Subject: Driverless pallet carrier for our warehouses

We move pallets between stores and assembly lines with fork trucks, and want them off the shared aisles. Please design an autonomous mobile robot that carries a pallet on its deck. We expect to build 400 a year.

It carries 600 kg on 1200 x 800 or 1219 x 1016 mm pallets. The load's centre may be 1 m above the floor and 100 mm ahead of the robot's middle. It drives at 2 m/s and climbs 3% at 0.5 m/s. From full speed it must brake to rest within 1.5 m, fully loaded, without tipping. It must turn within a 1.8 m circle. Our floors are up to 20 mm out over half a metre, and it must keep its grip on them.

Keep it within 1500 x 1050 mm, 360 mm high and 270 kg. People walk all round it, so it must detect them on every side with a pallet on board, and have an emergency stop in reach from each side, to IEC 60204-1. Protection is IP52.

It runs on 48 V, for 8.3 hours of mixed driving and standing per charge. Our dock has two contacts 110 mm apart, 275 mm behind the robot's front edge, which meet its underside 27 mm above the floor and give 35 A. Top modules bolt to four M12 threads on 380 x 966 mm and take 48 V, 20 A.

One person must be able to change the battery in the aisle without tools, and reach the electronics without unloading the pallet.

Our works cuts, forms, joins, machines and coats metal, and we have regular suppliers for castings, forgings, mouldings, extrusions, rubber, springs, harnesses and electronics.

## Design

**What the load and the stop ask**

I assume a robot of 240 kg, so 840 kg moves when laden. Braking from 2 m/s at 1.5 m/s² takes 2² / (2 × 1.5) = 1.33 m and 840 × 1.5 = 1260 N at the floor. A 3% slope, with 1.5% for rolling, takes 840 × 9.81 × 0.045 = 371 N. The stop sizes the drive.

Turning in a 1.8 m circle points to two driven wheels at mid-length, steered by their difference in speed, with a swivel caster at each corner. A steered drive wheel at one end would turn the robot about the other end and sweep far more.

**Keeping the grip**

Each drive wheel must brake with 630 N. At a friction of 0.45 that needs 1400 N on the wheel. Springs could press the wheels down, but two at 1400 N make 2800 N, and the empty robot weighs only 2350 N, so they would lift it off its casters. I let the load do the pressing: each drive wheel shares a rocking arm with its front caster, and the chassis rests on the arm's pivot.

The pivot lies 270 mm ahead of the axle and 272 mm behind the caster's swivel, so the two share about equally. It is also the line over which a high load tips. With some 180 kg of robot on the pivots and rear casters, the worst load tips at (600 × 170 + 180 × 270) × 9.81 / (600 × 900 + 180 × 100) = 2.6 m/s². A pivot only 200 mm ahead would put more weight on the drive wheels, but tip at 1.7 m/s², and the spring brakes can reach 2.2 if they fall at speed.

Rubber buffers stop the arm at 3 degrees each way, and steel backs them up. The arm is ductile iron, sand cast in two hands: a ribbed beam 47 wide and 70 high, with the bearing housing, pivot boss and caster pad in one piece. At 400 of each hand a year a pattern suits it, and both bores are finished in one set-up. If a twisted floor lifts one rear caster, the pivot on that side takes half of the 780 kg above the arms, about 3800 N. The wheels stand 97 mm outboard of the point where its 35 mm pin of 42CrMo4 leaves its collar, so with the casters trailing the pin sees 3800 × 97 / 4200 = 88 MPa there.

**The drive**

A 200 mm wheel turns at 191 rpm at 2 m/s. A 750 W, 48 V motor behind a 22.89:1 gearbox runs at 4370 rpm and gives 34 N m at the wheel continuously, 100 at peak. The slope needs 371 × 0.1 / 2 = 19 N m and the stop 63.

In line with the axle, motor, brake and encoder are 140 + 42 + 42 = 224 mm long before any gearbox, and only 220 mm lie between the robot's middle and the gearbox's mounting face. So the gearbox is right-angled and the motor lies along the robot. The gearbox's hollow output only turns the wheel shaft. The wheel's load goes into two 6306 bearings in the arm. With 1400 N on the wheel the outer one carries 1400 × 82.5 / 31 = 3.7 kN, which gives about 43,000 h at full speed.

**A body with a slot round it**

A scanner on top would look into the pallet. One scanner low in front is blind to the rear. I put two, each seeing 275 degrees, in opposite corners, looking out through a slot from 176 to 220 mm above the floor that runs all round. This decides the structure: at the slot's height nothing may carry load outside its back walls, 358 mm from the middle at the sides and 578 at the ends. The wheel reaches up into the slot's level, so its outer face stays at 351, 5 mm inside the hatch's wall.

The chassis is therefore a narrow welded box: two 6 mm walls 436 mm apart, 4 mm bulkheads and floors, and small boxes behind the slot at the corners that carry the deck bars outboard. Plates of S235 are laser-cut and set each other by tabs and slots, which spares most of the fixture. The pivot bosses are reamed in one line after welding.

The deck is 10 mm aluminium, about 28 kg. In steel of that thickness it would be 81 kg, and the robot 293. Module screws go through it into steel bars 15 mm thick, and module sockets lie under two lids.

Corner covers, hatches and drawer fronts are 2 mm steel, folded and powder coated. Moulded shells would need a large tool for each shape at only 400 robots a year. The rim round the deck takes the knocks. Its corners curve in two directions and are moulded in PC-ABS, four to a robot from two shapes. Its straight lengths are one extruded PVC profile.

**Battery, drawers and moving leads**

The 14 kg battery lies across the robot ahead of the wheels, behind the left hatch. A lever draws it about 24 mm off its connector, where a lock pin holds it. Lowered further, it lets the battery pull straight out.

Electronics sit in a drawer at each end, between the chassis walls. These two bays are the IP52 enclosure, with foam strips round the fronts, sealing grommets, filtered air, and sealant under the deck. Loose leads would snag, so each drawer's leads lie side by side in a rolling loop of 40 mm radius, four times the thickest lead. Between its clamps lie 190 / 2 + π × 40 = 221 mm.

The safety controller commands a category 1 stop: the motors brake on the ramp, then the contactors open and the brakes hold. Braking by the spring brakes alone gives 4 × 22.89 / 0.1 = 916 N a tread, more than the 630 N of grip that I count on, so the wheels would lock. They fall at speed only if power or ramp fails.

**Assembly and service**

Weld, ream and coat the chassis, then press in the pivot pins. Bogies are built on the bench, pushed on sideways, and held by one M14 screw each. Battery tray, lower covers and scanners follow, then the wired upper shields, drawers and hatches, and last the deck with its rim. No lead runs to the deck. An upper shield comes off with the deck in place: it drops 19 mm out of the bumper and draws off diagonally.

**Check against the brief**

- Size: met, 1350 x 910 x 322 mm over rim and pads. Mass: not shown. The 240 kg is assumed, and the model's pieces have to be added up against the 270 allowed.
- Turning: met. The robot sweeps 1.56 m and the larger pallet 1.59 m.
- Speed and slope: met by the figures above. Payload: even the pivot's whole 3800 N on its wheel would load the outer bearing with 3800 × 82.5 / 31 = 10 kN, under its static rating of 16. The pivot pins are still open: casters swung outboard raise the 88 MPa to 108, and the collar's corner, drawn sharp, needs a radius and a fatigue sum. Deck and frame are to be load tested. The larger pallet overhangs the rim by 53 mm a side.
- Braking: 1.33 m, which leaves 0.17 m, or 0.08 s at full speed, for detection and switching. The response times of scanner and controllers have to be added up; if they take longer, the ramp must be steeper, and the treads then need more friction than the 0.45 that I count on. To be tested, as is the friction of 0.45 on dusty floors.
- Tipping: met, 2.6 m/s² against 1.5, and 2.2 with fallen brakes.
- Uneven floor: lengthways in doubt: 20 mm under the drive wheels turns the arms by 2.3 degrees and the chassis by 0.6 the other way, 2.9 of the 3 to the buffers. The rest is 0.2 mm there, less than welds and rubber vary, so buffers and steel stops must be set further off. Crossways it is missed, and this is the robot's weak spot. The chassis still stands on four points, and a twist that lifts a rear caster can take nearly half the load off one drive wheel, which may then slip in a stop. To be tested. The rear casters must sit on arms hinged to the chassis walls and linked by a cross beam that rocks about the robot's middle, so that the chassis stands on three points. The beam has to pass ahead of the rear bay, which drawer and leads fill; its room there, and sideways tipping on the narrower base, have to be worked out.
- Detection all round, IEC 60204-1 and IP52: to be tested. A stop button stands at each corner.
- Running time: 47.7 × 34.2 = 1630 Wh over 8.3 h is 197 W. Electronics take about 100, and driving fully laden at 2 m/s some 250 more at the wheels alone, so the robot can do that for well under half the time. Please tell us your share of driving; if it is higher, the battery must grow. To be tested on your duty.
- Dock and modules: met, with contacts 110 mm apart, 275 mm behind the front edge and 27 mm above the floor, fused at 50 A for your 35, and M12 threads on 380 x 966, with 48 V fused at 25 A for your 20.
- Battery change: met, without tools. Electronics: missed. Most sockets come out into the open, but the last 89 mm of each tray, with some of the power board's plugs, stay under the rim. The drawers need slides with a stroke of 190 + 89 = 279 mm, and lead loops 89 / 2 = 45 mm longer. These would push the clamp in each bay into the drawer's front, so their room in the bays has to be worked out.

The rocking beam, the longer slides, the buffers and stops set further off, and the radius on the pivot pins are not in the model that follows yet. All must be in it before release, because a wheel that slips lengthens the stop among people, a pin that cracks drops the load, and all electronics must be in reach with the pallet on.

design.py (build123d, millimetres) builds the pieces and their assembly, and ends with product, the parts list, where each made piece names the folder of its shop programs. Its other words: bodies: what moves as one, the first standing still; joins: how the copies of a body hold; joints: a tree, each at 0 in the pose drawn; stops: copies that meet at the end of a range; couples: gears, screws, belts and cables; followers: pushed along until they touch; rolls: how it runs on the floor; cables: drawn only; order: each copy with the way it comes from, and how far; show: about six seconds of the product at work; along: threaded on before the wire is fixed; carries: the load of its use; yearly: how many are made in a year; spec: the ratings, loads, sizes and flows of such a product; drives: what moves each axis; tools: tool points with their payload. Part 1 of 5:

FILE: design.py
"""Pallet robot. The front is toward -y and the robot's left toward +x.

Pieces of the corners and ends are drawn at the rear (left) and turned half round for the front.
"""
from functools import cache
from math import cos, radians, sin, sqrt, tan

from build123d import *


# ---- Deck and rim
DECK_X, DECK_Y, DECK_R = 432, 652, 65            # half sizes at the corners
DECK_Z, DECK_T = 310, 10
DECK_TOP = DECK_Z + DECK_T
SIDE_X, END_Y = 410, 628                         # the waist: faces of hatches and drawers
RAMP_Y, RAMP_X, RAMP_R = 416, 248, 15            # where the 45 degree ramps leave the deck's corners, and their blend into the bumpers' faces
RIM_W, RIM_STEP, RIM_Z, RIM_T, RIM_R, RIM_GAP = 23, 24, 289, 3, 6, 0.3
RIM_SCREW = 13                                   # inside the deck's edge
BUMPER_SCREWS = [(DECK_X - RIM_SCREW, 445), (DECK_X - RIM_SCREW, 570), (350, DECK_Y - RIM_SCREW), (275, DECK_Y - RIM_SCREW)]
BUMPER_RIBS_Y, BUMPER_RIBS_X, BUMPER_RIB_Z = (475, 525, 575), (305, 355), 300
SIDE_STRIP_SCREWS, END_STRIP_SCREWS = (-330, -110, 110, 330), (-170, 0, 170)
DRAFT = 1
PAD_W, PAD_L, PAD_R, PAD_T = 90, 138, 10, 2
PAD_X, PAD_CORNER_Y, PAD_END_Y = 357, 562, 537
LID_X, LID_W, LID_L, LID_R, LID_T, LID_SUNK = 184, 140, 174, 6, 4, 3
LID_SCREWS = [(sx * 62, sy * 76) for sx in (-1, 1) for sy in (-1, 1)]
GASKET_T, GASKET_WINDOW, LID_WASHER = 1.5, (108, 136, 6), (5.3, 10, 1)       # closed-cell foam, squeezed by a third until the lid meets the washers
WELL_X, WELL_W, WELL_L = 172, 80, 130            # the opening under each lid
BAR_Y, MODULE_X, MODULE_Y, MODULE_MOUTH = 483, 190, 162, 18      # M12 holes for top modules and lifting eyes
BAR_SCREWS_X = (-366, -330, 330, 366)

# ---- Covers
SKIN = 2                                         # sheet of all covers
BODY_X, BODY_Y, BODY_R = 430, 650, 65
SEAM_X, SEAM_Y = 224, 398
SKIRT_Z, SLOT_Z0, SLOT_Z1, BAND_Z = 44, 176, 220, 288
SLOT_X, SLOT_Y, LAP = 358, 578, 24               # back walls of the scanner slot; lap of the two skins
HATCH_Y, PANEL_X = 391, 222.5                    # half lengths
FLANGE_X, FLANGE_Y = 348, 596                    # where the corner covers' return flanges end
COVER_SCREWS = {"lower": ([(362, 159), (390, 159)], [(608, 138), (608, 160)]),    # (x, z) in the rib, (y, z) in the wall
                "upper": ([(362, 262), (390, 262)], [(608, 243), (608, 273)])}
TOP_GAP, TOP_TAB, TOP_TAB_Y, TOP_TAB_X = 1, 15, 510, 308
TONGUE_Y, TONGUE_X, TONGUE_Z = 450, 280, 298     # the shield's tongue goes up into the bumper
SHIELD_DROP, SCANNER_NOTCH = 19, 50              # unscrewed, a shield drops out of the bumper and draws off; its floor then passes the scanner's window by 5
LENS_W, LENS_H, LENS_R, LENS_Z, LENS_Y, LENS_X = 31, 56, 5, 254, 521, 280
LENS_T, LENS_FLANGE, LENS_POST, LENS_POST_PITCH = 2, 2.5, 8, 38
LIGHT_BOARD = (30, 54)
STOP_Y, STOP_Z, STOP_HOLE = 452, 256, 22.3       # IEC 60947-5-1 panel hole
WINDOW_Z0, WINDOW_Z1, WINDOW_R = 230, 286, 4     # control panel
BUTTONS, BUTTON_HOLE = [(-27, 246), (0, 246), (27, 246), (13.5, 271)], 19.2
LATCH_Z, LATCH_X, LATCH_Y, LATCH_D = 198, 169, 352, 19
HINGE_X, HINGE_Z, HINGE_D, HATCH_OPEN = 398, 54, 8, 100.3  # the open hatch lies with its top edge on the floor
HINGE_SCREWS_Y, RETURN = (340, 368), 32
EJECTOR_Y, EJECTOR_Z, EJECTOR_STROKE, HATCH_PAD, HATCH_STOP_H = 372, 275, 10, 14, 26       # the shut hatch's seat, and the pins that push it ajar
WHEEL_NOTCH = 55                                 # half length of the gap in the hatch's lap over the drive wheel
STRIP_Z, STRIP_H, STRIP_D, STRIP_SIDE, STRIP_END = 186, 15, 8, 664, 300     # status lights
HATCH_LEAD_Y, BUSH_HOLE, CLIP_H = 230, 7, 5      # each hatch's lead leaves by the rear one of two holes under its strip, and lies in clips
INSERT_X, INSERT_Y, INSERT_Z, INSERT_T = 108, 590, 60, 2.5                 # camera insert
POCKET_TOP, POCKET_FOOT, POCKET_Z, POCKET_WALL, POCKET_DEEP = 96, 65, 68, 33, 18
POCKET_RIDGE, POCKET_LIP = 2.5, 2                # how deep the middle ridge lies, and the blend round the recess
CAMERA = (25, 90, 25)
CAMERA_Z, CAMERA_PITCH, CAMERA_OFFSET = 124, 45, 6
INSERT_LAP, STRAP_BACK, STRAP_BEND, STRAP_LEG, STRAP_HOLE = 7, -10, 14.5, 24, 17
INSERT_GROOVE, INSERT_BACK, INSERT_BOND = 2.5, 580, 0.4      # behind its top: room to go in, filled with the glue; the lap's end, and its glue line there

# ---- Chassis
WALL_T, FLOOR_T, RIB_T = 6, 4, 6
WALL_X, WALL_Y, WALL_Z = SEAM_X - WALL_T, 622, 42
RIB_Y, RIB_X, RIB_Z = SEAM_Y - RIB_T, 404, 143   # the front ribs' feet stop the bogies half a degree behind the buffers
BULKHEAD_Y, BAY_Y, SHELF_TOP, SHELF_T, SHELF_END = 360, 604, 190, 6, -105
FLOOR_Z, SHELF_Z = SHELF_TOP - FLOOR_T, SHELF_TOP - SHELF_T
CORE_X, CORE_Y, CORE_CUT = 346, 568, 63          # the corner boxes behind the scanner slot
CORE_Z = SLOT_Z0 - FLOOR_T
BAR_W, BAR_T, BAR_X, SPINE_W = 50, 15, 385, 40
OUTRIGGER_X, OUTRIGGER_W, OUTRIGGER_Z = 380, 100, 240
DRIVE_OPENING = (-80, 330)
GROMMET_HOLE, SMALL_GROMMET, LANE_R, LANE_D = 44, 22, 12, 10.2
WALL_GROMMETS = [(-430, 275), (430, 275), (-110, 250), (300, 250)]
LOW_WAY, HIGH_WAY, RISE_Y = 158, 272, 270        # heights of the cable ways under and over the centre floor, and where they come up through it
FLOOR_GROMMETS = [(x, RISE_Y) for x in (-105, -35, 35, 105)]
REAR_GROMMETS = [(x, HIGH_WAY) for x, _ in FLOOR_GROMMETS] + [(x, HIGH_WAY) for x in (-170, 170)]      # over the rear drawer's loops
FRONT_GROMMETS = [(x, 161) for x in (-175, -120, 120, 175)]                                            # beside the front drawer's loops
HANGERS, HANGER_W, HANGER_Z, HANGER_WAY = [(70, -162), (-70, -162), (0, 120)], 136, 128, 35     # they carry the cables under the centre floor
CORE_HOLE = (441, 269)
FAN, FAN_PITCH, FAN_Z, FAN_L = 80, 71.5, 88, 35
OUTLET_Y, OUTLET_MAT = 545, (224, 76, 5)
SEAL_GAP, SEAL_T, SILL_T = 4, 5.5, 3             # foam strips round the drawers, squeezed by 27 and 33%
HEADER_Y, HEADER_LIP = 598, 274
SEAT_T, SEAT_X, SEAT_Y, GUSSETS_Y = 10, 378, (480, 588), (490, 552)
SOCKET_X, SOCKET_Z, SOCKETS_Y, SOCKET_D = 168, 280, (-42, 0, 42), 20
CLEARANCE, CONTACT_X, CONTACT_W, CONTACT_T, CONTACT_Y = 27, 55, 50, 6, (-475, -325)
CONTACT_SCREWS_Y, TERMINAL_Y, LUG_T = (-455, -385), -337, 2.5
INSULATOR_X, INSULATOR_Y, INSULATOR_SCREWS = 115, (-480, -350), [(x, y) for x in (-100, 100) for y in (-465, -380)]
TAB_PLAY, TAB_SHORT = 0.25, 0.5                  # tabs set each plate in its neighbour; they end short of its far face, and are welded shut there
BULKHEAD_TABS, RIB_TABS, CORNER_WALL_TABS = [(60, 90), (286, 302)], [(156, 180), (272, 296)], [(240, 270)]      # along z
GUSSET_TABS, OUTRIGGER_TABS, BOGIE_STOP_TABS = [(145, 162)], [(250, 266)], [(152, 174)]
SHELF_TABS, SEAT_TABS = [(-386, -368), (-134, -112)], [(500, 520), (562, 580)]                                  # along y
CORNER_FLOOR_TABS, BAY_TABS = [(420, 450), (510, 540)], [(400, 440), (520, 560)]
FLOOR_TABS, HANGER_TABS = [(50, 90)], [(30, 50)]                                                                # along x, to both sides
LUG_W, LUG_OUT = 20, 20                          # latch keepers, and the lugs that carry a bay's cable clamp and loop roof
LUG_Y, LUG_TABS = (421, 531), [(441, 511)]

# ---- Running gear
WHEEL_D, WHEEL_W, TREAD_T, WHEEL_X = 200, 50, 18, 301      # WHEEL_X: the wheel's inner face
AXLE_Z = WHEEL_D / 2
CASTER_X, CASTER_Y, CASTER_D, CASTER_W, TRAIL, CASTER_H = 328, 542, 100, 40, 44, 125
CASTER_PLATE, CASTER_HOLES = (100, 85, 6), [(sx * 40, sy * 30) for sx in (-1, 1) for sy in (-1, 1)]
PIVOT_Y, ROCK = -270, 3                                    # far enough ahead that a high load cannot tip the deck in a stop; all below
PIN_D, PIN_SEAT, PIN_COLLAR, PIN_DEPTH, BOSS_D, BOSS_L, TIE = 35, 40, 56, 50, 80, 60, (60, 4)
BUSH_D, BUSH_L, BUSH_FLANGE = 41, 25, (50, 3)              # sold 0.04 over its seat, and drawn as pressed in
ARM_X, ARM_BEAM, ARM_H, ARM_WALL, ARM_PARTING = 230, (235, 282), 70, 12, 244
ARM_NECK, ARM_PAD_X, ARM_PAD_Y, ARM_PAD_TOP = (-408, -452, 108), 378, (-583, -494), 140
FLARE_Y, FLARE_R = (-488, -448), 40                        # the neck flares to the full width of the caster's pad: its edge at the pad's end and at the beam, and its blend
ARM_POCKETS, STOCK, CAST_DRAFT = [(-140, -60), (-229, -152), (-402, -311)], 2.5, 1.5
FIXTURE_HOLES, GATE_CUT = [(266, y) for y in (-100, -215, -325, -470)], 1.8
PIVOT_X, PIVOT_L, PIVOT_D = ARM_X + BUSH_FLANGE[1], 88, 70
BEARING, BEARING_PITCH, HOUSING_D, SHOULDER = (30, 72, 19), 31, 106, (64, 4)     # 6306
BEARING_X, HOUSING_X = ARM_X + SHOULDER[1], ARM_X + 56
GEAR_FLANGE, GEAR_SEAT, GEAR_PITCH, PLATE_T, PLATE_PITCH = 112, 242, 90, 10, 60
DOWEL_Y, DOWEL_D, DOWEL_L, DOWEL_DEPTH = 46, 6, 16, 9      # clocks the gearbox plate, which the shaft centres
CAP_D, CAP_T, CAP_PCD, SEAL = 104, 10, 88, (40, 52, 7)
HUB_D, HUB_X, PILOT_D, PILOT_L, WHEEL_PCD, WEB_T = 124, 299, 60, 9, 96, 12
HUB_FACE = HUB_X + 12
HUB_END, SHAFT_X = HUB_FACE + PILOT_L, (134, 337)
HUB_WASHER = (21, 50, 6)                                                         # DIN 6340: it carries the locknut's 18 kN across the hub's bore
NUT_X = HUB_END + HUB_WASHER[2]
SHAFT_D, SHAFT_COLLAR, SHAFT_THREAD, KEY = 25, 37, 20, (8, 7, 4)                 # DIN 6885 key: width, height, depth in the shaft
GEAR_KEY, HUB_KEY = (180, 56), (301, 25)                                         # middle and length
GEARBOX_X, GEARBOX, RATIO, MOTOR_Y = 130, 110, 22.89, 85
MOTOR_X, MOTOR_D, MOTOR_L, BRAKE_L, ENCODER_L = 176, 90, 140, 42, 42
BUFFER_X, BUFFER_ARM, BUFFER_D, BUFFER_H = 250, 95, 30, 40

# ---- Battery, drawers and scanners
BATTERY, BATTERY_X, BATTERY_Y = (546, 204, 76), -260, -250
TRAY_T, TRAY_X, TRAY_W, TRAY_TOP = 3, 329, 212, 245
TRAY_SCREWS = [(x, BATTERY_Y + y) for x in (-315, 315) for y in (-80, 80)]
LEVER_X, LEVER_Z, CRANK, LEVER_LEAN = 275, 214, 40, 18     # the fork leans inward by this much when the battery is connected
LEVER_OFF, LEVER_SWING = 2 * LEVER_LEAN, 62                # disconnected but held; lowered, so that the battery pulls out
GRIP_R, GRIP_ANGLE, GRIP_D, GRIP_WALL = 77, 38, 16, 2
LOCK_R, LOCK_ANGLE, GUIDE_R, GUIDE_ANGLE = 30, 46, 22, 150
LOCK_NUT, LOCK_THREAD, LOCK_STROKE = 8, 10, 5
CONNECTOR_X, PLUG_L, PLUG_H = -285, 45, 42       # the connector's screws, length and height; its leads leave upward, away from the hatch
PLUG_SCREWS = [(CONNECTOR_X, BATTERY_Y + y) for y in (-60, 60)]
BATTERY_LEADS, LEAD_Z, LEAD_CLAMP = {"+": (-13, 9), "CAN": (0, 5), "-": (13, 9)}, 266, (48, 14, 54)      # each lead's x from the middle, and diameter
LEAD_CLAMP_SCREWS = [(CONNECTOR_X + x, 230) for x in (-15, 15)]
SLIDE, SLIDE_Y, SLIDE_Z, STROKE = (12.7, 250, 45), 368, 105, 190
SHIM = 1                                         # chosen from 0.5 to 2 for each frame, to leave the slides 12.7 to 13.5 over the coat
SLIDE_WALL_SCREWS, SLIDE_TRAY_SCREWS = (425, 575), (510, 590)
DRAWER_X, DRAWER_Y, DRAWER_TOP = WALL_X - SHIM - SLIDE[0], 372, 130
DRAWER_Z = SKIRT_Z + SKIN
DRAWER_FLOOR = DRAWER_Z + TRAY_T
# A drawer's leads lie side by side in a rolling loop: a U on its side, under a roof in the bay and on a pan in the drawer. As the drawer comes out, the bend rolls after it
# by half the stroke and keeps its radius of four times the thickest lead.
LOOP_R, LOOP_Y, LOOP_Z, FEED_R = 40, 416, 149, 30                      # the bend and its axis with the drawer shut; the lower run; the fixed turn into the bay's clamp
CLAMP_W, CLAMP_H, CLAMP_SLOT, CLAMP_PITCH = 20, 22, (376, 10), 10
DRAWER_CLAMP = (LOOP_Y + CLAMP_W / 2, LOOP_Z)                          # y and z of the jaws' middle
BAY_CLAMP = (DRAWER_CLAMP[0] + STROKE / 2, LOOP_Z + 2 * LOOP_R)
ROOF_Z, PAN_Z, PAN_Y, LOOP_LIP, EAR_Z = BAY_CLAMP[1] + CLAMP_SLOT[1] / 2, LOOP_Z - CLAMP_SLOT[1] / 2, 380, 14, 166
SERVICE_X, SERVICE_Y, SERVICE_Z = (-86, 10), 484, 194                  # the service panel stands over all leads, and comes out beyond the rim with the rear drawer
RELEASE_AT, RELEASE_SIZE, RELEASE_HOLE, RELEASE_PITCH = (-20, 518), (48, 48, 50), 38, 36
INLET_AT, INLET_SIZE, INLET_MOUTH, INLET_PITCH = (-66, 518), (28, 60, 36), (23, 35), 50
CARRIER_AT, CARRIER_BOARD = (148, 495), (90, 100)
POWER_AT, POWER_BOARD = (138, 460), (110, 150)
POWER_PLUGS = {"battery +": (0, -10), "battery -": (20, -42), "charger +": (-34, -57), "charger -": (-4, -56), "safe +": (2, 25), "module": (0, 65),
               "converter": (27, 50), "cable charger": (-22, 38), "release": (-43, 36), "PLC": (44, 56), "power button": (30, 66)}
CARRIER_PLUGS = {"supply": (33, 33), "computer": (33, 19), "fan": (0, -42), "light": (-35, 13), "controller": (33, -20)}
SPEAKER_AT, SPEAKER_D, SPEAKER_PITCH = (-35, 562), 66, 53
RAIL_AT, RAIL_L, RAIL_SCREWS = (-62, 465), 270, (-110, 0, 110)
PORT_D, PORT_BORE, PORT_H, PORT_PITCH, DEVICE_THREAD = 12.4, 10.2, 6, (13, 16), 6      # keyed sockets, all drawn in one size
HANDS, FACES = {1: "left", 2: "right"}, {1: "rear", 2: "front"}
CORNERS = dict(enumerate(("rear left", "front right", "rear right", "front left"), 1))
CONTACTOR = ((44, 70, 60), (30, 28), ["out", "coil", "in", "precharge", "module"])
DEVICES = {      # place in its drawer, size, pitch of its screws (none on the rail), and its sockets
    "computer": ((-110, 445), (140, 120, 58), (156, 90), ["left camera", "right camera", "speaker", "network", "controller", "supply"]),
    "controller": ((40, 450), (100, 130, 32), (88, 118), ["computer", "+", "-", "right power", "left power", "resistor", "carrier", "torque off", "safe stop",
                                                          *(f"{hand} {lead}" for hand in HANDS.values() for lead in ("Hall", "encoder"))]),
    "braking resistor": ((0, 545), (100, 30, 22), (88, 18), ["controller"]),
    "router": ((-135, 562), (100, 74, 26), (114, 50), ["PLC", "antenna 1", "antenna 3", "scanner 3", "scanner 4", "module", "computer", "supply"]),
    "first contactor": ((24, 577), *CONTACTOR),
    "second contactor": ((72, 577), *CONTACTOR),
    "charge contactor": ((122, 577), *CONTACTOR[:2], ["contact +", "contact -", "coil", "board +", "board -"]),
    "main fuse": ((172, 577), (44, 70, 45), CONTACTOR[1], ["battery +", "drive +", "board +", "battery -", "drive -", "board -"]),
    "precharge": ((-68, 390), (60, 24, 15), (48, 12), ["in", "out"]),
    "PLC": ((-139, RAIL_AT[1]), (112, 110, 70), None, [*CORNERS.values(), "scanner 3", "scanner 4", "network", "light",
                                                       "module inputs", "module outputs", "module safety", "torque off", "safe stop", "battery", "board", "module contactor",
                                                       *(f"{hand} {lead}" for hand in HANDS.values() for lead in ("speed", "feedback", "hatch")), "supply", "brakes",
                                                       "first contactor", "second contactor", "charge contactor", "precharge relay"]),
    "precharge relay": ((-68, RAIL_AT[1]), (26, 85, 60), None, ["coil", "in", "out"]),
    "module contactor": ((-27, RAIL_AT[1]), (45, 85, 60), None, ["coil", "in", "out"]),
    "breaker": ((18, RAIL_AT[1]), (36, 110, 70), None, ["router", "module", "PLC", "carrier", "in", "fan"]),
    "converter": ((55, RAIL_AT[1]), (36, 110, 75), None, ["out", "in"]),
}
FRONT_DEVICES, PORT_LINE = ("computer", "controller", "braking resistor"), 510      # the sockets lie toward this y, where fingers reach them
BOARD_T, BOARD_INSET, STANDOFF_L = 1.6, 5, 12
SCANNER_AT, SCANNER_W, SCANNER_BACK, SCANNER_Z = (368, 588), 112, 55, (166, 233, 300)
BRACKET_Z, BRACKET_X, SCANNER_SEAT_T, SCANNER_SCREWS = (228, 292), 78, 6, [(-32, 244), (-32, 276)]
SEAT_SCREWS, BRACKET_SCREWS = ([(s * x, z) for s in (1, -1) for z in (242, 278)] for x in (26, 70))
JUNCTION_AT, JUNCTION, JUNCTION_PITCH, JUNCTION_Z = (377, 441), (26, 56, 16), 66, SLOT_Z1 + 6
JUNCTION_PORTS = ["stop", "power button", "side sensor", "trunk", "end sensor", "side lens", "end lens", "buttons"]
PROXIMITY_Y, PROXIMITY_X, ANTENNA_Y, SENSOR_Z = 500, 330, 552, 290      # on the shields' tongues, inside the bumpers
SENSOR, ANTENNA = (30, 16, 16), (56, 8, 8)

CLEAR = {3: 3.4, 4: 4.5, 5: 5.5, 6: 6.6, 8: 9, 10: 11, 12: 13.5, 14: 15.5}       # ISO 273, medium
CLINCH_HOLE, TIP_HOLE, STANDOFF_HOLE = 8.7, 8, {3: 4.2, 5: 7.1}
X, Y, Z = Vector(1, 0, 0), Vector(0, 1, 0), Vector(0, 0, 1)
CUT = Mode.SUBTRACT
BASE = (Align.CENTER, Align.CENTER, Align.MIN)
SIDES = (1, -1)


# ======================================================================= Sketches and features
def at_x(x):
    """Sketch plane (y, z) that extrudes toward +x."""
    return Plane.YZ.offset(x)


def at_y(y):
    """Sketch plane (x, z) that extrudes toward -y."""
    return Plane.XZ.offset(-y)


def at_z(z):
    return Plane.XY.offset(z)


def facing(origin, way, across=None):
    """A place whose z axis points along way."""
    return Location(Plane(origin, x_dir=across, z_dir=way))


def polar(radius, angle):
    return radius * cos(radians(angle)), radius * sin(radians(angle))


def corners(width, length, centre=(0, 0)):
    return [(centre[0] + sx * width / 2, centre[1] + sy * length / 2) for sx in SIDES for sy in SIDES]


def outline(points, plane=Plane.XY):
    """A closed sketch through points (u, v); a third number rounds that corner."""
    with BuildSketch() as sketch:
        Polygon(*[p[:2] for p in points], align=None)
        for u, v, radius in (p for p in points if len(p) > 2):
            fillet(sketch.vertices().sort_by_distance((u, v, 0))[0], radius)
    face = sketch.face()
    return plane * (face if face.normal_at().Z > 0 else -face)


def folded(points, thickness, plane=Plane.XY):
    """Section of a bent sheet that lies to the left of a line through points. The inside radius is one thickness, or a point's third number."""
    line = [Vector(p[:2]) for p in points]
    ways = [(b - a).normalized() for a, b in zip(line, line[1:])]
    near, far = [], []
    for point, spot, before, after in zip(points, line, ways[:1] + ways, ways + ways[-1:]):
        across = Z.cross(before + after) * (thickness / (1 + before.dot(after)))
        turn, radius = before.cross(after).Z, point[2] if len(point) > 2 else thickness
        radii = [(), ()] if abs(turn) < 1e-9 else [(radius + thickness,), (radius,)][::1 if turn > 0 else -1]
        near.append((spot.X, spot.Y, *radii[0]))
        far.append((spot.X + across.X, spot.Y + across.Y, *radii[1]))
    return outline(near + far[::-1], plane)


def panel(u0, u1, v0, v1, radius, plane=Plane.XY):
    """A rectangle with round corners."""
    return outline([(u0, v0, radius), (u1, v0, radius), (u1, v1, radius), (u0, v1, radius)], plane)


def block(xs, ys, zs, mode=Mode.ADD):
    """Adds or cuts a box between two values on each axis."""
    with Locations(tuple(sum(span) / 2 for span in (xs, ys, zs))):
        Box(*(abs(b - a) for a, b in (xs, ys, zs)), mode=mode)


def both(spans):
    """Spans and their mirror images."""
    return [*spans, *((-b, -a) for a, b in spans)]


def tabs(xs, ys, zs):
    """Adds a box for every span of each list."""
    for spans in [(x, y, z) for x in xs for y in ys for z in zs]:
        block(*spans)


def slots(xs, ys, zs):
    """Cuts the room for such tabs, with its play."""
    for spans in [(x, y, z) for x in xs for y in ys for z in zs]:
        block(*[(a - TAB_PLAY / 2, b + TAB_PLAY / 2) for a, b in spans], CUT)


def pegs(starts, way, diameter, length, mode=Mode.ADD):
    """Adds a cylinder along way at each start."""
    with Locations(*[facing(start, way) for start in starts]):
        Cylinder(diameter / 2, length, align=BASE, mode=mode)


def holes(mouths, way, diameter, depth):
    pegs(mouths, way, diameter, depth, CUT)


def countersunk(mouths, way, thread, depth):
    """Clearance holes for ISO 10642 screws."""
    with Locations(*[facing(mouth, -way) for mouth in mouths]):
        CounterSinkHole(CLEAR[thread] / 2, 1.12 * thread, depth, 90)


def turned(profile, axis=Axis.Z, mode=Mode.ADD):
    """Revolves a profile of (radius, length along the axis) about the z or the x axis."""
    if axis == Axis.Z:
        revolve(outline(profile, Plane.XZ), axis, mode=mode)
    else:
        revolve(outline([(p[1], p[0], *p[2:]) for p in profile], Plane.XZ), axis, mode=mode)


def mirrored(piece):
    with BuildPart() as other:
        add(mirror(piece, Plane.YZ, mode=Mode.PRIVATE))
    return other.part


# ======================================================================= Deck and rim
PADS = [(x, y * (PAD_CORNER_Y if x else PAD_END_Y)) for x in (-PAD_X, 0, PAD_X) for y in (-1, 0, 1)]
DECK_SCREWS = [(x, s * BAR_Y) for s in SIDES for x in BAR_SCREWS_X]
MODULE_HOLES = corners(2 * MODULE_X, 2 * BAR_Y) + [(0, s * MODULE_Y) for s in SIDES]
LID_HOLES = [(s * LID_X + x, y) for s in SIDES for x, y in LID_SCREWS]
RIM_SCREWS = ([(sx * x, sy * y) for sx in SIDES for sy in SIDES for x, y in BUMPER_SCREWS]
              + [(s * (SIDE_X - RIM_SCREW), y) for s in SIDES for y in SIDE_STRIP_SCREWS]
              + [(x, s * (END_Y - RIM_SCREW)) for s in SIDES for x in END_STRIP_SCREWS])
RIM_THREAD = 7.5


def deck_blank():
    """The plate as the laser leaves it."""
    quarter = [(SIDE_X, RAMP_Y - DECK_X + SIDE_X), (DECK_X, RAMP_Y), (DECK_X, DECK_Y, DECK_R), (RAMP_X, DECK_Y), (RAMP_X - DECK_Y + END_Y, END_Y)]
    half = quarter + [(-x, *rest) for x, *rest in quarter[::-1]]
    with BuildPart() as blank:
        extrude(outline(half + [(-x, -y, *rest) for x, y, *rest in half], at_z(DECK_Z)), DECK_T)
        with BuildSketch(at_z(DECK_TOP)):
            with Locations((WELL_X, 0), (-WELL_X, 0)):
                RectangleRounded(WELL_W, WELL_L, 10)
        extrude(amount=-DECK_T, mode=CUT)
    return blank.part


def make_deck():
    blank = deck_blank()
    with BuildPart() as deck:
        add(blank)
        with BuildSketch(at_z(DECK_TOP)):
            with Locations((LID_X, 0), (-LID_X, 0)):
                RectangleRounded(LID_W + 1, LID_L + 1, LID_R + 0.5)
        extrude(amount=-LID_SUNK, mode=CUT)
        countersunk([(*p, DECK_TOP) for p in DECK_SCREWS], -Z, 8, DECK_T)
        with Locations(*[(*p, DECK_TOP) for p in MODULE_HOLES]):
            CounterSinkHole(CLEAR[12] / 2, MODULE_MOUTH / 2, DECK_T, 90)
        holes([(*p, DECK_Z) for p in LID_HOLES], Z, 4, DECK_T)
        holes([(*p, DECK_Z) for p in RIM_SCREWS], Z, 4, RIM_THREAD)
    return deck.part


def make_pad():
    with BuildPart() as pad:
        with BuildSketch():
            RectangleRounded(PAD_W, PAD_L, PAD_R)
        extrude(amount=PAD_T)
    return pad.part


def make_lid():
    with BuildPart() as lid:
        with BuildSketch():
            RectangleRounded(LID_W, LID_L, LID_R)
        extrude(amount=LID_T)
        countersunk([(*p, LID_T) for p in LID_SCREWS], -Z, 4, LID_T)
    return lid.part


def make_lid_gasket():
    with BuildPart() as gasket:
        with BuildSketch():
            RectangleRounded(LID_W, LID_L, LID_R)
            RectangleRounded(*GASKET_WINDOW, mode=CUT)
            with Locations(*LID_SCREWS):
                Circle(LID_WASHER[1] / 2, mode=CUT)
        extrude(amount=GASKET_T)
    return gasket.part


def bumper_body(wall):
    """The rim's stepped section, smaller by wall, swept round the deck's corner. Its outside runs into the ramps by blends, and its top edge is rounded all along."""
    slope = tan(radians(DRAFT))
    top, step, outer, inner, tail = DECK_TOP - wall, DECK_Z - wall, RIM_W - wall, RIM_GAP + wall, wall - RIM_STEP
    section = [(tail, RIM_Z), (2 * RIM_W, RIM_Z), (2 * RIM_W, top), (inner + slope * DECK_T, top, 1), (inner, step), (tail + slope * (step - RIM_Z), step, 4 - wall)]
    over, ramp, blend = 2 * RIM_STEP, inner * sqrt(2), RAMP_R - wall
    plan = [(DECK_X - over, RAMP_Y - over + ramp), (DECK_X + outer, RAMP_Y + outer + ramp, blend), (DECK_X + outer, DECK_Y + outer, DECK_R + outer),
            (RAMP_X + outer + ramp, DECK_Y + outer, blend), (RAMP_X - over + ramp, DECK_Y - over)]
    with BuildPart() as body:
        extrude(outline(plan, at_z(RIM_Z)), top - RIM_Z, taper=DRAFT)
        fillet(body.edges().group_by(Axis.Z)[-1], RIM_R - wall)
        with BuildLine() as path:
            FilletPolyline((DECK_X, RAMP_Y - over), (DECK_X, DECK_Y), (RAMP_X - over, DECK_Y), radius=DECK_R)
        sweep(Pos(DECK_X, 0) * outline(section, at_y(RAMP_Y - over)), path.line, mode=Mode.INTERSECT)
    return body.part


@cache
def bumper_bodies():
    """The bumper's outside, and the room in it that the mould's core forms."""
    with BuildPart() as room:
        add(bumper_body(RIM_T))
        with BuildSketch(at_z(BUMPER_RIB_Z)):
            with Locations(*[(DECK_X + RIM_W / 2, y) for y in BUMPER_RIBS_Y]):
                Rectangle(RIM_W - 2, 1.4)
            with Locations(*[(x, DECK_Y + RIM_W / 2) for x in BUMPER_RIBS_X]):
                Rectangle(1.4, RIM_W - 2)
        extrude(amount=DECK_TOP - BUMPER_RIB_Z, taper=-DRAFT, mode=CUT)
    return bumper_body(0), room.part


def make_bumper():
    outside, room = bumper_bodies()
    with BuildPart() as bumper:
        add(outside)
        add(room, mode=CUT)
        holes([(*p, DECK_Z) for p in BUMPER_SCREWS], -Z, CLEAR[4], RIM_T)
    return bumper.part


def make_scanner_bumper():
    return mirrored(make_bumper())


def strip_section():
    """Corners of the edge strips' profile: offset from the deck's edge, and height."""
    under, ceiling = DECK_Z - RIM_T, DECK_TOP - RIM_T
    return [(-RIM_STEP, RIM_Z), (RIM_T - RIM_STEP, RIM_Z), (RIM_T - RIM_STEP, under, 1.5), (RIM_GAP + RIM_T, under, 3), (RIM_GAP + RIM_T, ceiling, 1.5),
            (RIM_W - RIM_T, ceiling, RIM_R - RIM_T), (RIM_W - RIM_T, RIM_Z), (RIM_W, RIM_Z), (RIM_W, DECK_TOP, RIM_R), (RIM_GAP, DECK_TOP, 1.5),
            (RIM_GAP, DECK_Z), (-RIM_STEP, DECK_Z, 3)]


def edge_strip(half, screws):
    """A mitred length of profile along x; the deck's edge is at y = 0."""
    with BuildPart() as strip:
        extrude(outline(strip_section(), at_x(0)), half + RIM_W, both=True)
        plan = [(RIM_STEP - half, -RIM_STEP), (half - RIM_STEP, -RIM_STEP), (half + RIM_W, RIM_W), (-half - RIM_W, RIM_W)]
        extrude(outline(plan, at_z(RIM_Z)), DECK_TOP - RIM_Z, mode=Mode.INTERSECT)
        holes([(x, -RIM_SCREW, DECK_Z) for x in screws], -Z, CLEAR[4], RIM_T)
    return strip.part


SIDE_STRIP, END_STRIP = RAMP_Y - DECK_X + SIDE_X - 0.5, RAMP_X - DECK_Y + END_Y - 0.5


def make_side_strip():
    return edge_strip(SIDE_STRIP, SIDE_STRIP_SCREWS)


def make_end_strip():
    return edge_strip(END_STRIP, END_STRIP_SCREWS)


# ======================================================================= Corner covers
COVER_LINE = [(FLANGE_X, SEAM_Y), (SIDE_X, SEAM_Y), (BODY_X, SEAM_Y + BODY_X - SIDE_X), (BODY_X, BODY_Y, BODY_R - SKIN),
              (SEAM_X + BODY_Y - END_Y, BODY_Y), (SEAM_X, END_Y), (SEAM_X, FLANGE_Y)]
CORE_LINE = [(CORE_X, SEAM_Y), (CORE_X, CORE_Y - CORE_CUT), (CORE_X - CORE_CUT, CORE_Y), (SEAM_X, CORE_Y)]
DIAGONAL = (X + Y).normalized()
CORNER = Location((BODY_X - BODY_R, BODY_Y - BODY_R), -45)      # middle of the corner's radius; y looks out along the diagonal
SCANNER_PLACE = Location(SCANNER_AT, -45)
CONSOLE_Y, CONSOLE_X = 41.5, 47.5


def clinch_holes(level):
    in_rib, in_wall = COVER_SCREWS[level]
    holes([(x, SEAM_Y, z) for x, z in in_rib], Y, CLINCH_HOLE, SKIN)
    holes([(SEAM_X, y, z) for y, z in in_wall], X, CLINCH_HOLE, SKIN)


def make_lower_cover():
    with BuildPart() as cover:
        extrude(folded(COVER_LINE, SKIN, at_z(SKIRT_Z)), SLOT_Z0 - SKIRT_Z)
        clinch_holes("lower")
        holes([(HINGE_X, SEAM_Y, HINGE_Z)], Y, HINGE_D + 0.3, SKIN)
    return cover.part


def make_scanner_lower_cover():
    return mirrored(make_lower_cover())


def corner_plate(z, gap):
    """Plan of the plates above and below the scanner slot, which fill the corner between cover and chassis."""
    e, ramp = SKIN + gap, (SKIN + gap) * tan(radians(22.5))
    return outline([(FLANGE_X, SEAM_Y + e), (SIDE_X - ramp, SEAM_Y + e, 4), (BODY_X - e, COVER_LINE[2][1] + ramp, 4), (BODY_X - e, BODY_Y - e, BODY_R - e),
                    (COVER_LINE[4][0] + ramp, BODY_Y - e, 4), (SEAM_X + e, END_Y - ramp, 4), (SEAM_X + e, CORE_Y + 1),
                    (CORE_X - CORE_CUT + 1, CORE_Y + 1), (FLANGE_X, CORE_Y - CORE_CUT)], at_z(z))


def make_cover_top():
    levels = (SLOT_Z0 - SKIN, SLOT_Z0)
    with BuildPart() as top:
        extrude(corner_plate(levels[0], TOP_GAP), SKIN)
        block((BODY_X - 10, BODY_X - SKIN), (TOP_TAB_Y - TOP_TAB / 2, TOP_TAB_Y + TOP_TAB / 2), levels)
        block((TOP_TAB_X - TOP_TAB / 2, TOP_TAB_X + TOP_TAB / 2), (BODY_Y - 10, BODY_Y - SKIN), levels)
        block((FLANGE_X + 5, FLANGE_X + 45), (SEAM_Y + SKIN, SEAM_Y + 10), levels)
        block((SEAM_X + SKIN, SEAM_X + 10), (FLANGE_Y + 2, END_Y - 8), levels)
    return top.part


def make_scanner_cover_top():
    with BuildPart() as top:
        add(make_cover_top())
        holes([(*SCANNER_AT, SLOT_Z0)], -Z, 110, SKIN)
    return mirrored(top.part)


@cache
def make_upper_shield():
    with BuildPart() as shield:
        extrude(folded(COVER_LINE, SKIN, at_z(SLOT_Z1)), TONGUE_Z - SLOT_Z1)
        block((0, BODY_X), (0, TONGUE_Y), (BAND_Z, TONGUE_Z), CUT)
        block((0, TONGUE_X), (0, BODY_Y), (BAND_Z, TONGUE_Z), CUT)
        with BuildSketch(at_x(BODY_X)):
            with Locations((LENS_Y, LENS_Z)):
                RectangleRounded(LENS_W + 0.5, LENS_H + 0.5, LENS_R)
            with Locations((STOP_Y, STOP_Z)):
                Circle(STOP_HOLE / 2)
        extrude(amount=-SKIN, mode=CUT)
        with BuildSketch(at_y(BODY_Y)):
            with Locations((LENS_X, LENS_Z)):
                RectangleRounded(LENS_W + 0.5, LENS_H + 0.5, LENS_R)
        extrude(amount=SKIN, mode=CUT)
        clinch_holes("upper")
    return shield.part


def make_scanner_shield():
    return mirrored(make_upper_shield())


def make_control_shield():
    with BuildPart() as shield:
        add(make_upper_shield())
        for face, start, way in ((at_x(BODY_X + 1), BODY_Y - BODY_R, -1), (at_y(BODY_Y + 1), BODY_X - BODY_R, 1)):
            extrude(panel(start - WINDOW_R, start + 2 * BODY_R, WINDOW_Z0, WINDOW_Z1, WINDOW_R, face), way * (BODY_R + 1), mode=CUT)
    return shield.part


JUNCTION_SCREWS = [(JUNCTION_AT[0], JUNCTION_AT[1] + s * JUNCTION_PITCH / 2) for s in SIDES]


def make_shield_floor():
    with BuildPart() as floor:
        extrude(corner_plate(SLOT_Z1, 0), SKIN)
        holes([(*p, SLOT_Z1) for p in JUNCTION_SCREWS], Z, STANDOFF_HOLE[3], SKIN)
    return floor.part


def make_scanner_shield_floor():
    with BuildPart() as floor:
        add(make_shield_floor())
        notch = SCANNER_NOTCH
        extrude(panel(-notch, notch, -150, notch, notch - 1, Plane(SCANNER_PLACE).offset(SLOT_Z1)), SKIN, mode=CUT)
    return mirrored(floor.part)


def make_console():
    """The control panel's plate, across the corner behind the shield's window."""
    with BuildPart() as console:
        foot = SLOT_Z1 + SKIN
        extrude(folded([(CONSOLE_Y - 18, foot), (CONSOLE_Y, foot), (CONSOLE_Y, BAND_Z)], SKIN, at_x(0)), CONSOLE_X, both=True)
        holes([(x, CONSOLE_Y, z) for x, z in BUTTONS], -Y, BUTTON_HOLE, SKIN)
    return console.part


@cache
def lens_bodies():
    """The signal lens's outside and its room; z = 0 is the inside of the shield."""
    with BuildPart() as outside:
        with BuildSketch():
            RectangleRounded(LENS_W, LENS_H, LENS_R)
        extrude(amount=SKIN + 1, taper=DRAFT)
        fillet(outside.edges().group_by(Axis.Z)[-1], 0.8)
        with BuildSketch(at_z(-LENS_T)):
            RectangleRounded(LENS_W + 2 * LENS_FLANGE, LENS_H + 2 * LENS_FLANGE, LENS_R + LENS_FLANGE)
        extrude(amount=LENS_T, taper=DRAFT)
    with BuildPart() as room:
        with BuildSketch(at_z(-LENS_T)):
            RectangleRounded(LENS_W - 2 * LENS_T, LENS_H - 2 * LENS_T, LENS_R - LENS_T)
        extrude(amount=SKIN + 1, taper=DRAFT)
    return outside.part, room.part


LENS_POSTS = [(0, s * LENS_POST_PITCH / 2) for s in SIDES]


def make_lens():
    outside, room = lens_bodies()
    height = LENS_POST + SKIN + 1 - LENS_T
    with BuildPart() as lens:
        add(outside)
        add(room, mode=CUT)
        with Locations(*[(*p, -LENS_POST) for p in LENS_POSTS]):
            Cone(2.9, 3.1, height, align=BASE)
            Cone(1.2, 1.1, height, align=BASE, mode=CUT)
    return lens.part


# ======================================================================= Hatches and drawer fronts
def lower_skin(face, back, plane):
    """Section from the return at the bottom, up the face, and along the floor and back wall of the slot."""
    return folded([(face - RETURN, SKIRT_Z), (face, SKIRT_Z), (face, SLOT_Z0), (back, SLOT_Z0), (back, SLOT_Z1), (back - LAP, SLOT_Z1)], SKIN, plane)


def upper_skin(face, back, plane):
    return folded([(back - LAP + 4, SLOT_Z1), (face, SLOT_Z1), (face, BAND_Z)], SKIN, plane)


def make_hatch():
    with BuildPart() as hatch:
        extrude(lower_skin(SIDE_X, SLOT_X, at_y(0)), HATCH_Y, both=True)
        block((0, SLOT_X), (-WHEEL_NOTCH, WHEEL_NOTCH), (SLOT_Z1 - 5, SLOT_Z1), CUT)
        holes([(SLOT_X, s * LATCH_Y, LATCH_Z) for s in SIDES], -X, LATCH_D + 0.3, SKIN)
        holes([(SLOT_X, s * HATCH_LEAD_Y, STRIP_Z) for s in SIDES], -X, BUSH_HOLE, SKIN)
        holes([(HINGE_X, s * y, SKIRT_Z) for s in SIDES for y in HINGE_SCREWS_Y], Z, CLEAR[4], SKIN)
    return hatch.part


def make_hatch_band():
    with BuildPart() as band:
        extrude(upper_skin(SIDE_X, SLOT_X, at_y(0)), HATCH_Y, both=True)
    return band.part


def wall_reliefs():
    """What lies between the chassis walls is narrower than the drawer's face."""
    for s in SIDES:
        block((s * (WALL_X - 1), s * SEAM_X), (0, SLOT_Y), (SLOT_Z1, BAND_Z), CUT)
        block((s * (WALL_X - 1), s * SEAM_X), (0, SLOT_Y), (SLOT_Z1 - 5, SLOT_Z1), CUT)
        block((s * (WALL_X - 1), s * SEAM_X), (0, END_Y - 5), (SKIRT_Z, SKIRT_Z + 5), CUT)


@cache
def make_rear_panel():
    with BuildPart() as front:
        extrude(lower_skin(END_Y, SLOT_Y, at_x(0)), PANEL_X, both=True)
        wall_reliefs()
        holes([(s * LATCH_X, SLOT_Y, LATCH_Z) for s in SIDES], -Y, LATCH_D + 0.3, SKIN)
        holes([(STRIP_END / 2 - 20, SLOT_Y, STRIP_Z)], -Y, 5, SKIN)
    return front.part


def make_front_panel():
    with BuildPart() as front:
        add(make_rear_panel())
        block((-INSERT_X - 0.5, INSERT_X + 0.5), (INSERT_Y - INSERT_GROOVE, END_Y), (INSERT_Z - 0.5, SLOT_Z0), CUT)
    return front.part


def make_panel_band():
    with BuildPart() as band:
        extrude(upper_skin(END_Y, SLOT_Y, at_x(0)), PANEL_X, both=True)
        wall_reliefs()
    return band.part


def camera_place(side):
    """The middle of the slanted wall that a camera looks through: z is its line of sight, y its length."""
    along = Vector(side * (POCKET_TOP - POCKET_FOOT), 0, SLOT_Z0 - POCKET_Z).normalized()
    inward = Vector(-side * POCKET_WALL, -POCKET_DEEP, 0)
    sight = inward.cross(along).normalized() * side
    middle = Vector(side * POCKET_FOOT, END_Y, POCKET_Z) + along * ((CAMERA_Z - POCKET_Z) / along.Z) + inward * 0.52
    return facing(middle, sight, along.cross(sight))


def camera_pocket(grow):
    """One of the recess's two hollows, larger by grow: a leaning wedge with a rounded foot."""
    lean, slant = (POCKET_TOP - POCKET_FOOT) / (SLOT_Z0 - POCKET_Z), sqrt(POCKET_WALL ** 2 + POCKET_DEEP ** 2)

    def wedge(z):
        lip = POCKET_FOOT + lean * (z - POCKET_Z)
        over = (10 * POCKET_WALL + grow * slant) / POCKET_DEEP
        return outline([(-1, END_Y - POCKET_RIDGE - grow), (lip - POCKET_WALL, END_Y - POCKET_DEEP - grow * slant / POCKET_WALL, 5 + grow),
                        (lip + over, END_Y + 10), (-1, END_Y + 10)], at_z(z))
    with BuildPart() as pocket:
        loft([wedge(POCKET_Z - 10), wedge(SLOT_Z0 + 10)], ruled=True)
        foot = [(-4.5, POCKET_Z + 17.5 - grow), (18, POCKET_Z - grow, 30), (POCKET_FOOT + grow, POCKET_Z - grow, 20 + grow),
                (POCKET_TOP + 3 + grow, SLOT_Z0 + 5), (-4.5, SLOT_Z0 + 5)]
        extrude(outline(foot, at_y(END_Y + 1)), 40, taper=2 * DRAFT, mode=Mode.INTERSECT)
        split(bisect_by=Plane.YZ, keep=Keep.TOP)
    return pocket.part


CAMERA_TILT = Plane(camera_place(1)).z_dir.get_angle(Y)
STRAP_SCREWS = [(0, s * CAMERA_PITCH / 2, 0) for s in SIDES]
STRAP_FEET = [(STRAP_BEND + polar(STRAP_HOLE, CAMERA_TILT)[0], y, polar(STRAP_HOLE, CAMERA_TILT)[1]) for _, y, _ in STRAP_SCREWS]
STRAPS = [camera_place(side) * Pos(0, -CAMERA_OFFSET, -INSERT_T - CAMERA[2]) * Rot(0, 0, 90 - 90 * side) for side in SIDES]
INSERT_BOSSES = [(strap * Pos(foot)).position for strap in STRAPS for foot in STRAP_FEET]


def insert_top(y):
    """The top of the insert's flange, which has the mould's draft."""
    return SLOT_Z0 - (y - INSERT_Y) * tan(radians(DRAFT))


def insert_ceiling(y):
    """The underside of the flange and of the lap round it."""
    return SLOT_Z0 - 2 * SKIN - (y - INSERT_BACK) * INSERT_BOND / (END_Y - 2 * SKIN - INSERT_BACK)


@cache
def camera_hollows():
    hollow = camera_pocket(0)
    return [hollow, mirrored(hollow)]

def make_camera_insert():
    """Its lap runs right round, behind the panel's face and under its ledge, and is bonded all along: this seals the bay."""
    (width, length, _), hollows, back, lap = CAMERA, camera_hollows(), END_Y - INSERT_T, END_Y - SKIN
    with BuildPart() as insert:
        shell = camera_pocket(INSERT_T)
        add([shell, mirrored(shell)])
        flange = [(INSERT_Y, SLOT_Z0), (INSERT_Y, insert_ceiling(INSERT_Y)), (back, insert_ceiling(back)), (back, INSERT_Z), (END_Y, INSERT_Z), (END_Y, insert_top(END_Y))]
        extrude(outline(flange, at_x(0)), INSERT_X, both=True)
        extrude(outline([flange[0], (INSERT_Y, INSERT_Z), *flange[-2:]], at_x(0)), INSERT_X, both=True, mode=Mode.INTERSECT)
        inner, outer, ledge = INSERT_X - 1.5, INSERT_X + INSERT_LAP, SLOT_Z0 - SKIN      # the lap
        half = [(inner, INSERT_Z + 1.5), (inner, ledge - SKIN), (outer, ledge - SKIN), (outer, INSERT_Z - INSERT_LAP, 4)]
        extrude(outline(half + [(-x, *rest) for x, *rest in half[::-1]], at_y(lap)), SKIN)
        shelf = [(INSERT_BACK, ledge - INSERT_BOND), (INSERT_BACK, insert_ceiling(INSERT_BACK)), (lap, insert_ceiling(lap)), (lap, ledge, SKIN), (lap - SKIN - 0.5, ledge)]
        extrude(outline(shelf, at_x(0)), outer, both=True)
        with Locations(*[facing(foot, Y) for foot in INSERT_BOSSES]):
            Cone(2.8, 3.2, END_Y - POCKET_DEEP + 2 - INSERT_BOSSES[0].Y, align=BASE)
            Cone(1.2, 1.05, 14, align=BASE, mode=CUT)
        add(hollows, mode=CUT)
        face = insert.faces().sort_by(Axis.Y)[-1]
        fillet([edge for edge in face.edges() if abs(edge.center().X) < POCKET_TOP and edge.center().Z > INSERT_Z + 1], POCKET_LIP)
        for side in SIDES:
            for grow, y in ((0, 3), (0.6, -3.3)):                                  # the window opens along the mould's pull
                with BuildSketch(Plane(Pos(0, y, 0) * camera_place(side) * Pos(0, 0, -INSERT_T / 2))):
                    SlotOverall(length - 6 + grow, width - 9 + grow, rotation=90)
            loft(mode=CUT)
    return insert.part


def make_camera_strap():
    leg = polar(STRAP_LEG, CAMERA_TILT)
    with BuildPart() as strap:
        extrude(folded([(STRAP_BEND + leg[0], leg[1]), (STRAP_BEND, 0), (STRAP_BACK, 0)], SKIN, at_y(0)), CAMERA_PITCH / 2 + 8, both=True)
        holes(STRAP_SCREWS, -Z, CLEAR[3], SKIN)
        holes(STRAP_FEET, Vector(leg[1], 0, -leg[0]), CLEAR[3], SKIN)
    return strap.part


DIFFUSER = [(0, -STRIP_H / 2), (STRIP_D, -STRIP_H / 2, 2.5), (STRIP_D, STRIP_H / 2, 2.5), (0, STRIP_H / 2),
            (0, STRIP_H / 2 - 1.5), (STRIP_D - 1.5, STRIP_H / 2 - 1.5, 1), (STRIP_D - 1.5, 1.5 - STRIP_H / 2, 1), (0, 1.5 - STRIP_H / 2)]


def diffuser(length):
    with BuildPart() as channel:
        extrude(outline(DIFFUSER, at_x(0)), length / 2, both=True)
    return channel.part


def make_side_diffuser():
    return diffuser(STRIP_SIDE)


def make_end_diffuser():
    return diffuser(STRIP_END)


# ======================================================================= Chassis: all of it
BAR_Z = DECK_Z - BAR_T
CAM_DEPTH, CAM_T, CAM_REACH = 21, 4, WALL_X - 3 - LATCH_X
PAWL_X = (SLOT_X - 18, SLOT_X - 13)
CORE_DEPTH = (sum(SCANNER_AT) - (CORE_X + CORE_Y - CORE_CUT)) / sqrt(2)       # from the scanner's axis to the corner box
SCANNER_CABLE_Z = sum(BRACKET_Z) / 2
BUFFERS_Y = (PIVOT_Y - BUFFER_ARM, PIVOT_Y + BUFFER_ARM)
BOGIE_STOP_Y = (2 * PIVOT_Y + RIB_Y, 2 * PIVOT_Y + SEAM_Y)                    # as far behind the pivot as the rib is ahead of it
KEEPER_Y, KEEPER_Z = SLOT_Y - CAM_DEPTH + 0.1, LATCH_Z + 2                    # the drawer's cams turn in behind this face
IN_WALL, BULKHEAD_FACES = [(WALL_X + TAB_SHORT, SEAM_X)], (BULKHEAD_Y, BULKHEAD_Y + FLOOR_T)
LUG_Z, LUG_SCREW_X = (ROOF_Z - WALL_T, ROOF_Z), WALL_X - LUG_OUT / 2
OUTRIGGER_LEGS = both([(OUTRIGGER_W / 2 - WALL_T, OUTRIGGER_W / 2)])
MOUTH_Y, MOUTH_Z = SLOT_Y - SKIN - SEAL_GAP, (SLOT_Z0 - SKIN - SEAL_GAP, SLOT_Z1 + SKIN + SEAL_GAP)      # the walls' ends follow the drawer's front


def make_chassis_wall():
    step, lip = BAND_Z - SKIN, WALL_Y - SKIN
    end = [(WALL_Y, WALL_Z), (WALL_Y, MOUTH_Z[0], 2), (MOUTH_Y, MOUTH_Z[0], 6), (MOUTH_Y, MOUTH_Z[1], 6), (WALL_Y, MOUTH_Z[1], 2), (WALL_Y, HEADER_LIP),
           (lip, HEADER_LIP), (lip, step, SKIN), (HEADER_Y, step, 2 * SKIN), (HEADER_Y, DECK_Z)]
    opening = [(DRIVE_OPENING[0], WALL_Z), (DRIVE_OPENING[0], FLOOR_Z, 15), (DRIVE_OPENING[1], FLOOR_Z, 15), (DRIVE_OPENING[1], WALL_Z)]
    face, through, lug = at_x(WALL_X), [(WALL_X, SEAM_X)], LUG_W / 2
    with BuildPart() as wall:
        extrude(outline(opening + end + [(-y, *rest) for y, *rest in end[::-1]], face), WALL_T)
        tabs(through, both(BAY_TABS), [(WALL_Z - FLOOR_T + TAB_SHORT, WALL_Z)])
        extrude(panel(BATTERY_Y - TRAY_W / 2 - 1, BATTERY_Y + TRAY_W / 2 + 1, SHELF_TOP, 278, 3, face), WALL_T, mode=CUT)
        slots(through, both([(BAR_Y - BAR_W / 2, BAR_Y + BAR_W / 2)]), [(BAR_Z + TAB_PLAY / 2, DECK_Z)])
        slots(through, both([BULKHEAD_FACES]), BULKHEAD_TABS)
        slots(through, both([(RIB_Y, SEAM_Y)]), RIB_TABS)
        slots(through, both([(CORE_Y - FLOOR_T, CORE_Y)]), CORNER_WALL_TABS)
        slots(through, both(CORNER_FLOOR_TABS), [(CORE_Z, SLOT_Z0)])
        slots(through, [(y - RIB_T / 2, y + RIB_T / 2) for y in GUSSETS_Y], GUSSET_TABS)
        slots(through, SEAT_TABS, [(CASTER_H, CASTER_H + SEAT_T)])
        slots(through, SHELF_TABS, [(SHELF_Z, SHELF_TOP)])
        slots(through, [BOGIE_STOP_Y], BOGIE_STOP_TABS)
        slots(through, OUTRIGGER_LEGS, OUTRIGGER_TABS)
        slots(through, both([(KEEPER_Y, KEEPER_Y + WALL_T)]), [(KEEPER_Z - lug + 3, KEEPER_Z + lug - 3)])
        slots(through, both(LUG_TABS), [LUG_Z])
        holes([(WALL_X, s * y, z) for s in SIDES for level in COVER_SCREWS.values() for y, z in level[1]], X, CLEAR[6], WALL_T)
        with BuildSketch(face):                                                 # the slides are set along these until the cams draw the drawer home
            with Locations(*[(s * y, SLIDE_Z) for s in SIDES for y in SLIDE_WALL_SCREWS]):
                SlotCenterToCenter(4, CLEAR[4])
        extrude(amount=WALL_T, mode=CUT)
        holes([(WALL_X, PIVOT_Y, AXLE_Z)], X, BOSS_D + 0.3, WALL_T)
        holes([(WALL_X, *p) for p in WALL_GROMMETS], X, GROMMET_HOLE, WALL_T)
    return wall.part


def bay_bulkhead(grommets):
    with BuildPart() as bulkhead:
        block((-WALL_X, WALL_X), BULKHEAD_FACES, (WALL_Z, DECK_Z))
        tabs(both([(WALL_X, SEAM_X - TAB_SHORT)]), [BULKHEAD_FACES], BULKHEAD_TABS)
        slots(both(FLOOR_TABS), [BULKHEAD_FACES], [(FLOOR_Z, SHELF_TOP)])
        slots([(-SPINE_W / 2, SPINE_W / 2)], [BULKHEAD_FACES], [(BAR_Z + TAB_PLAY / 2, DECK_Z)])
        holes([(x, BULKHEAD_Y, z) for x, z in grommets], Y, GROMMET_HOLE, FLOOR_T)
        holes([(0, BULKHEAD_Y, FAN_Z)], Y, FAN - 6, FLOOR_T)
        holes([(x, BULKHEAD_Y, z) for x, z in corners(FAN_PITCH, FAN_PITCH, (0, FAN_Z))], Y, CLEAR[4], FLOOR_T)
    return bulkhead.part


def make_bulkhead():
    return bay_bulkhead(FRONT_GROMMETS)


def make_rear_bulkhead():
    return bay_bulkhead(REAR_GROMMETS)


def make_centre_floor():
    with BuildPart() as floor:
        block((-WALL_X, WALL_X), (-BULKHEAD_Y, BULKHEAD_Y), (FLOOR_Z, SHELF_TOP))
        tabs(both(FLOOR_TABS), both([(BULKHEAD_Y, BULKHEAD_Y + FLOOR_T - TAB_SHORT)]), [(FLOOR_Z, SHELF_TOP)])
        for x, y in HANGERS:
            slots([(x + a, x + b) for a, b in both(HANGER_TABS)], [(y, y + FLOOR_T)], [(FLOOR_Z, SHELF_TOP)])
        extrude(panel(-170, 170, BATTERY_Y - 70, BATTERY_Y + 70, 20, at_z(FLOOR_Z)), FLOOR_T, mode=CUT)     # the battery tray closes this
        holes([(*p, FLOOR_Z) for p in FLOOR_GROMMETS], Z, GROMMET_HOLE, FLOOR_T)
    return floor.part


def make_cable_hanger():
    half = HANGER_W / 2
    with BuildPart() as hanger:
        extrude(outline([(-half, HANGER_Z, 20), (half, HANGER_Z, 20), (half, FLOOR_Z), (-half, FLOOR_Z)], at_y(FLOOR_T)), FLOOR_T)
        tabs(both(HANGER_TABS), [(0, FLOOR_T)], [(FLOOR_Z, SHELF_TOP - TAB_SHORT)])
        holes([(s * HANGER_WAY, 0, LOW_WAY) for s in SIDES], Y, GROMMET_HOLE, FLOOR_T)
    return hanger.part
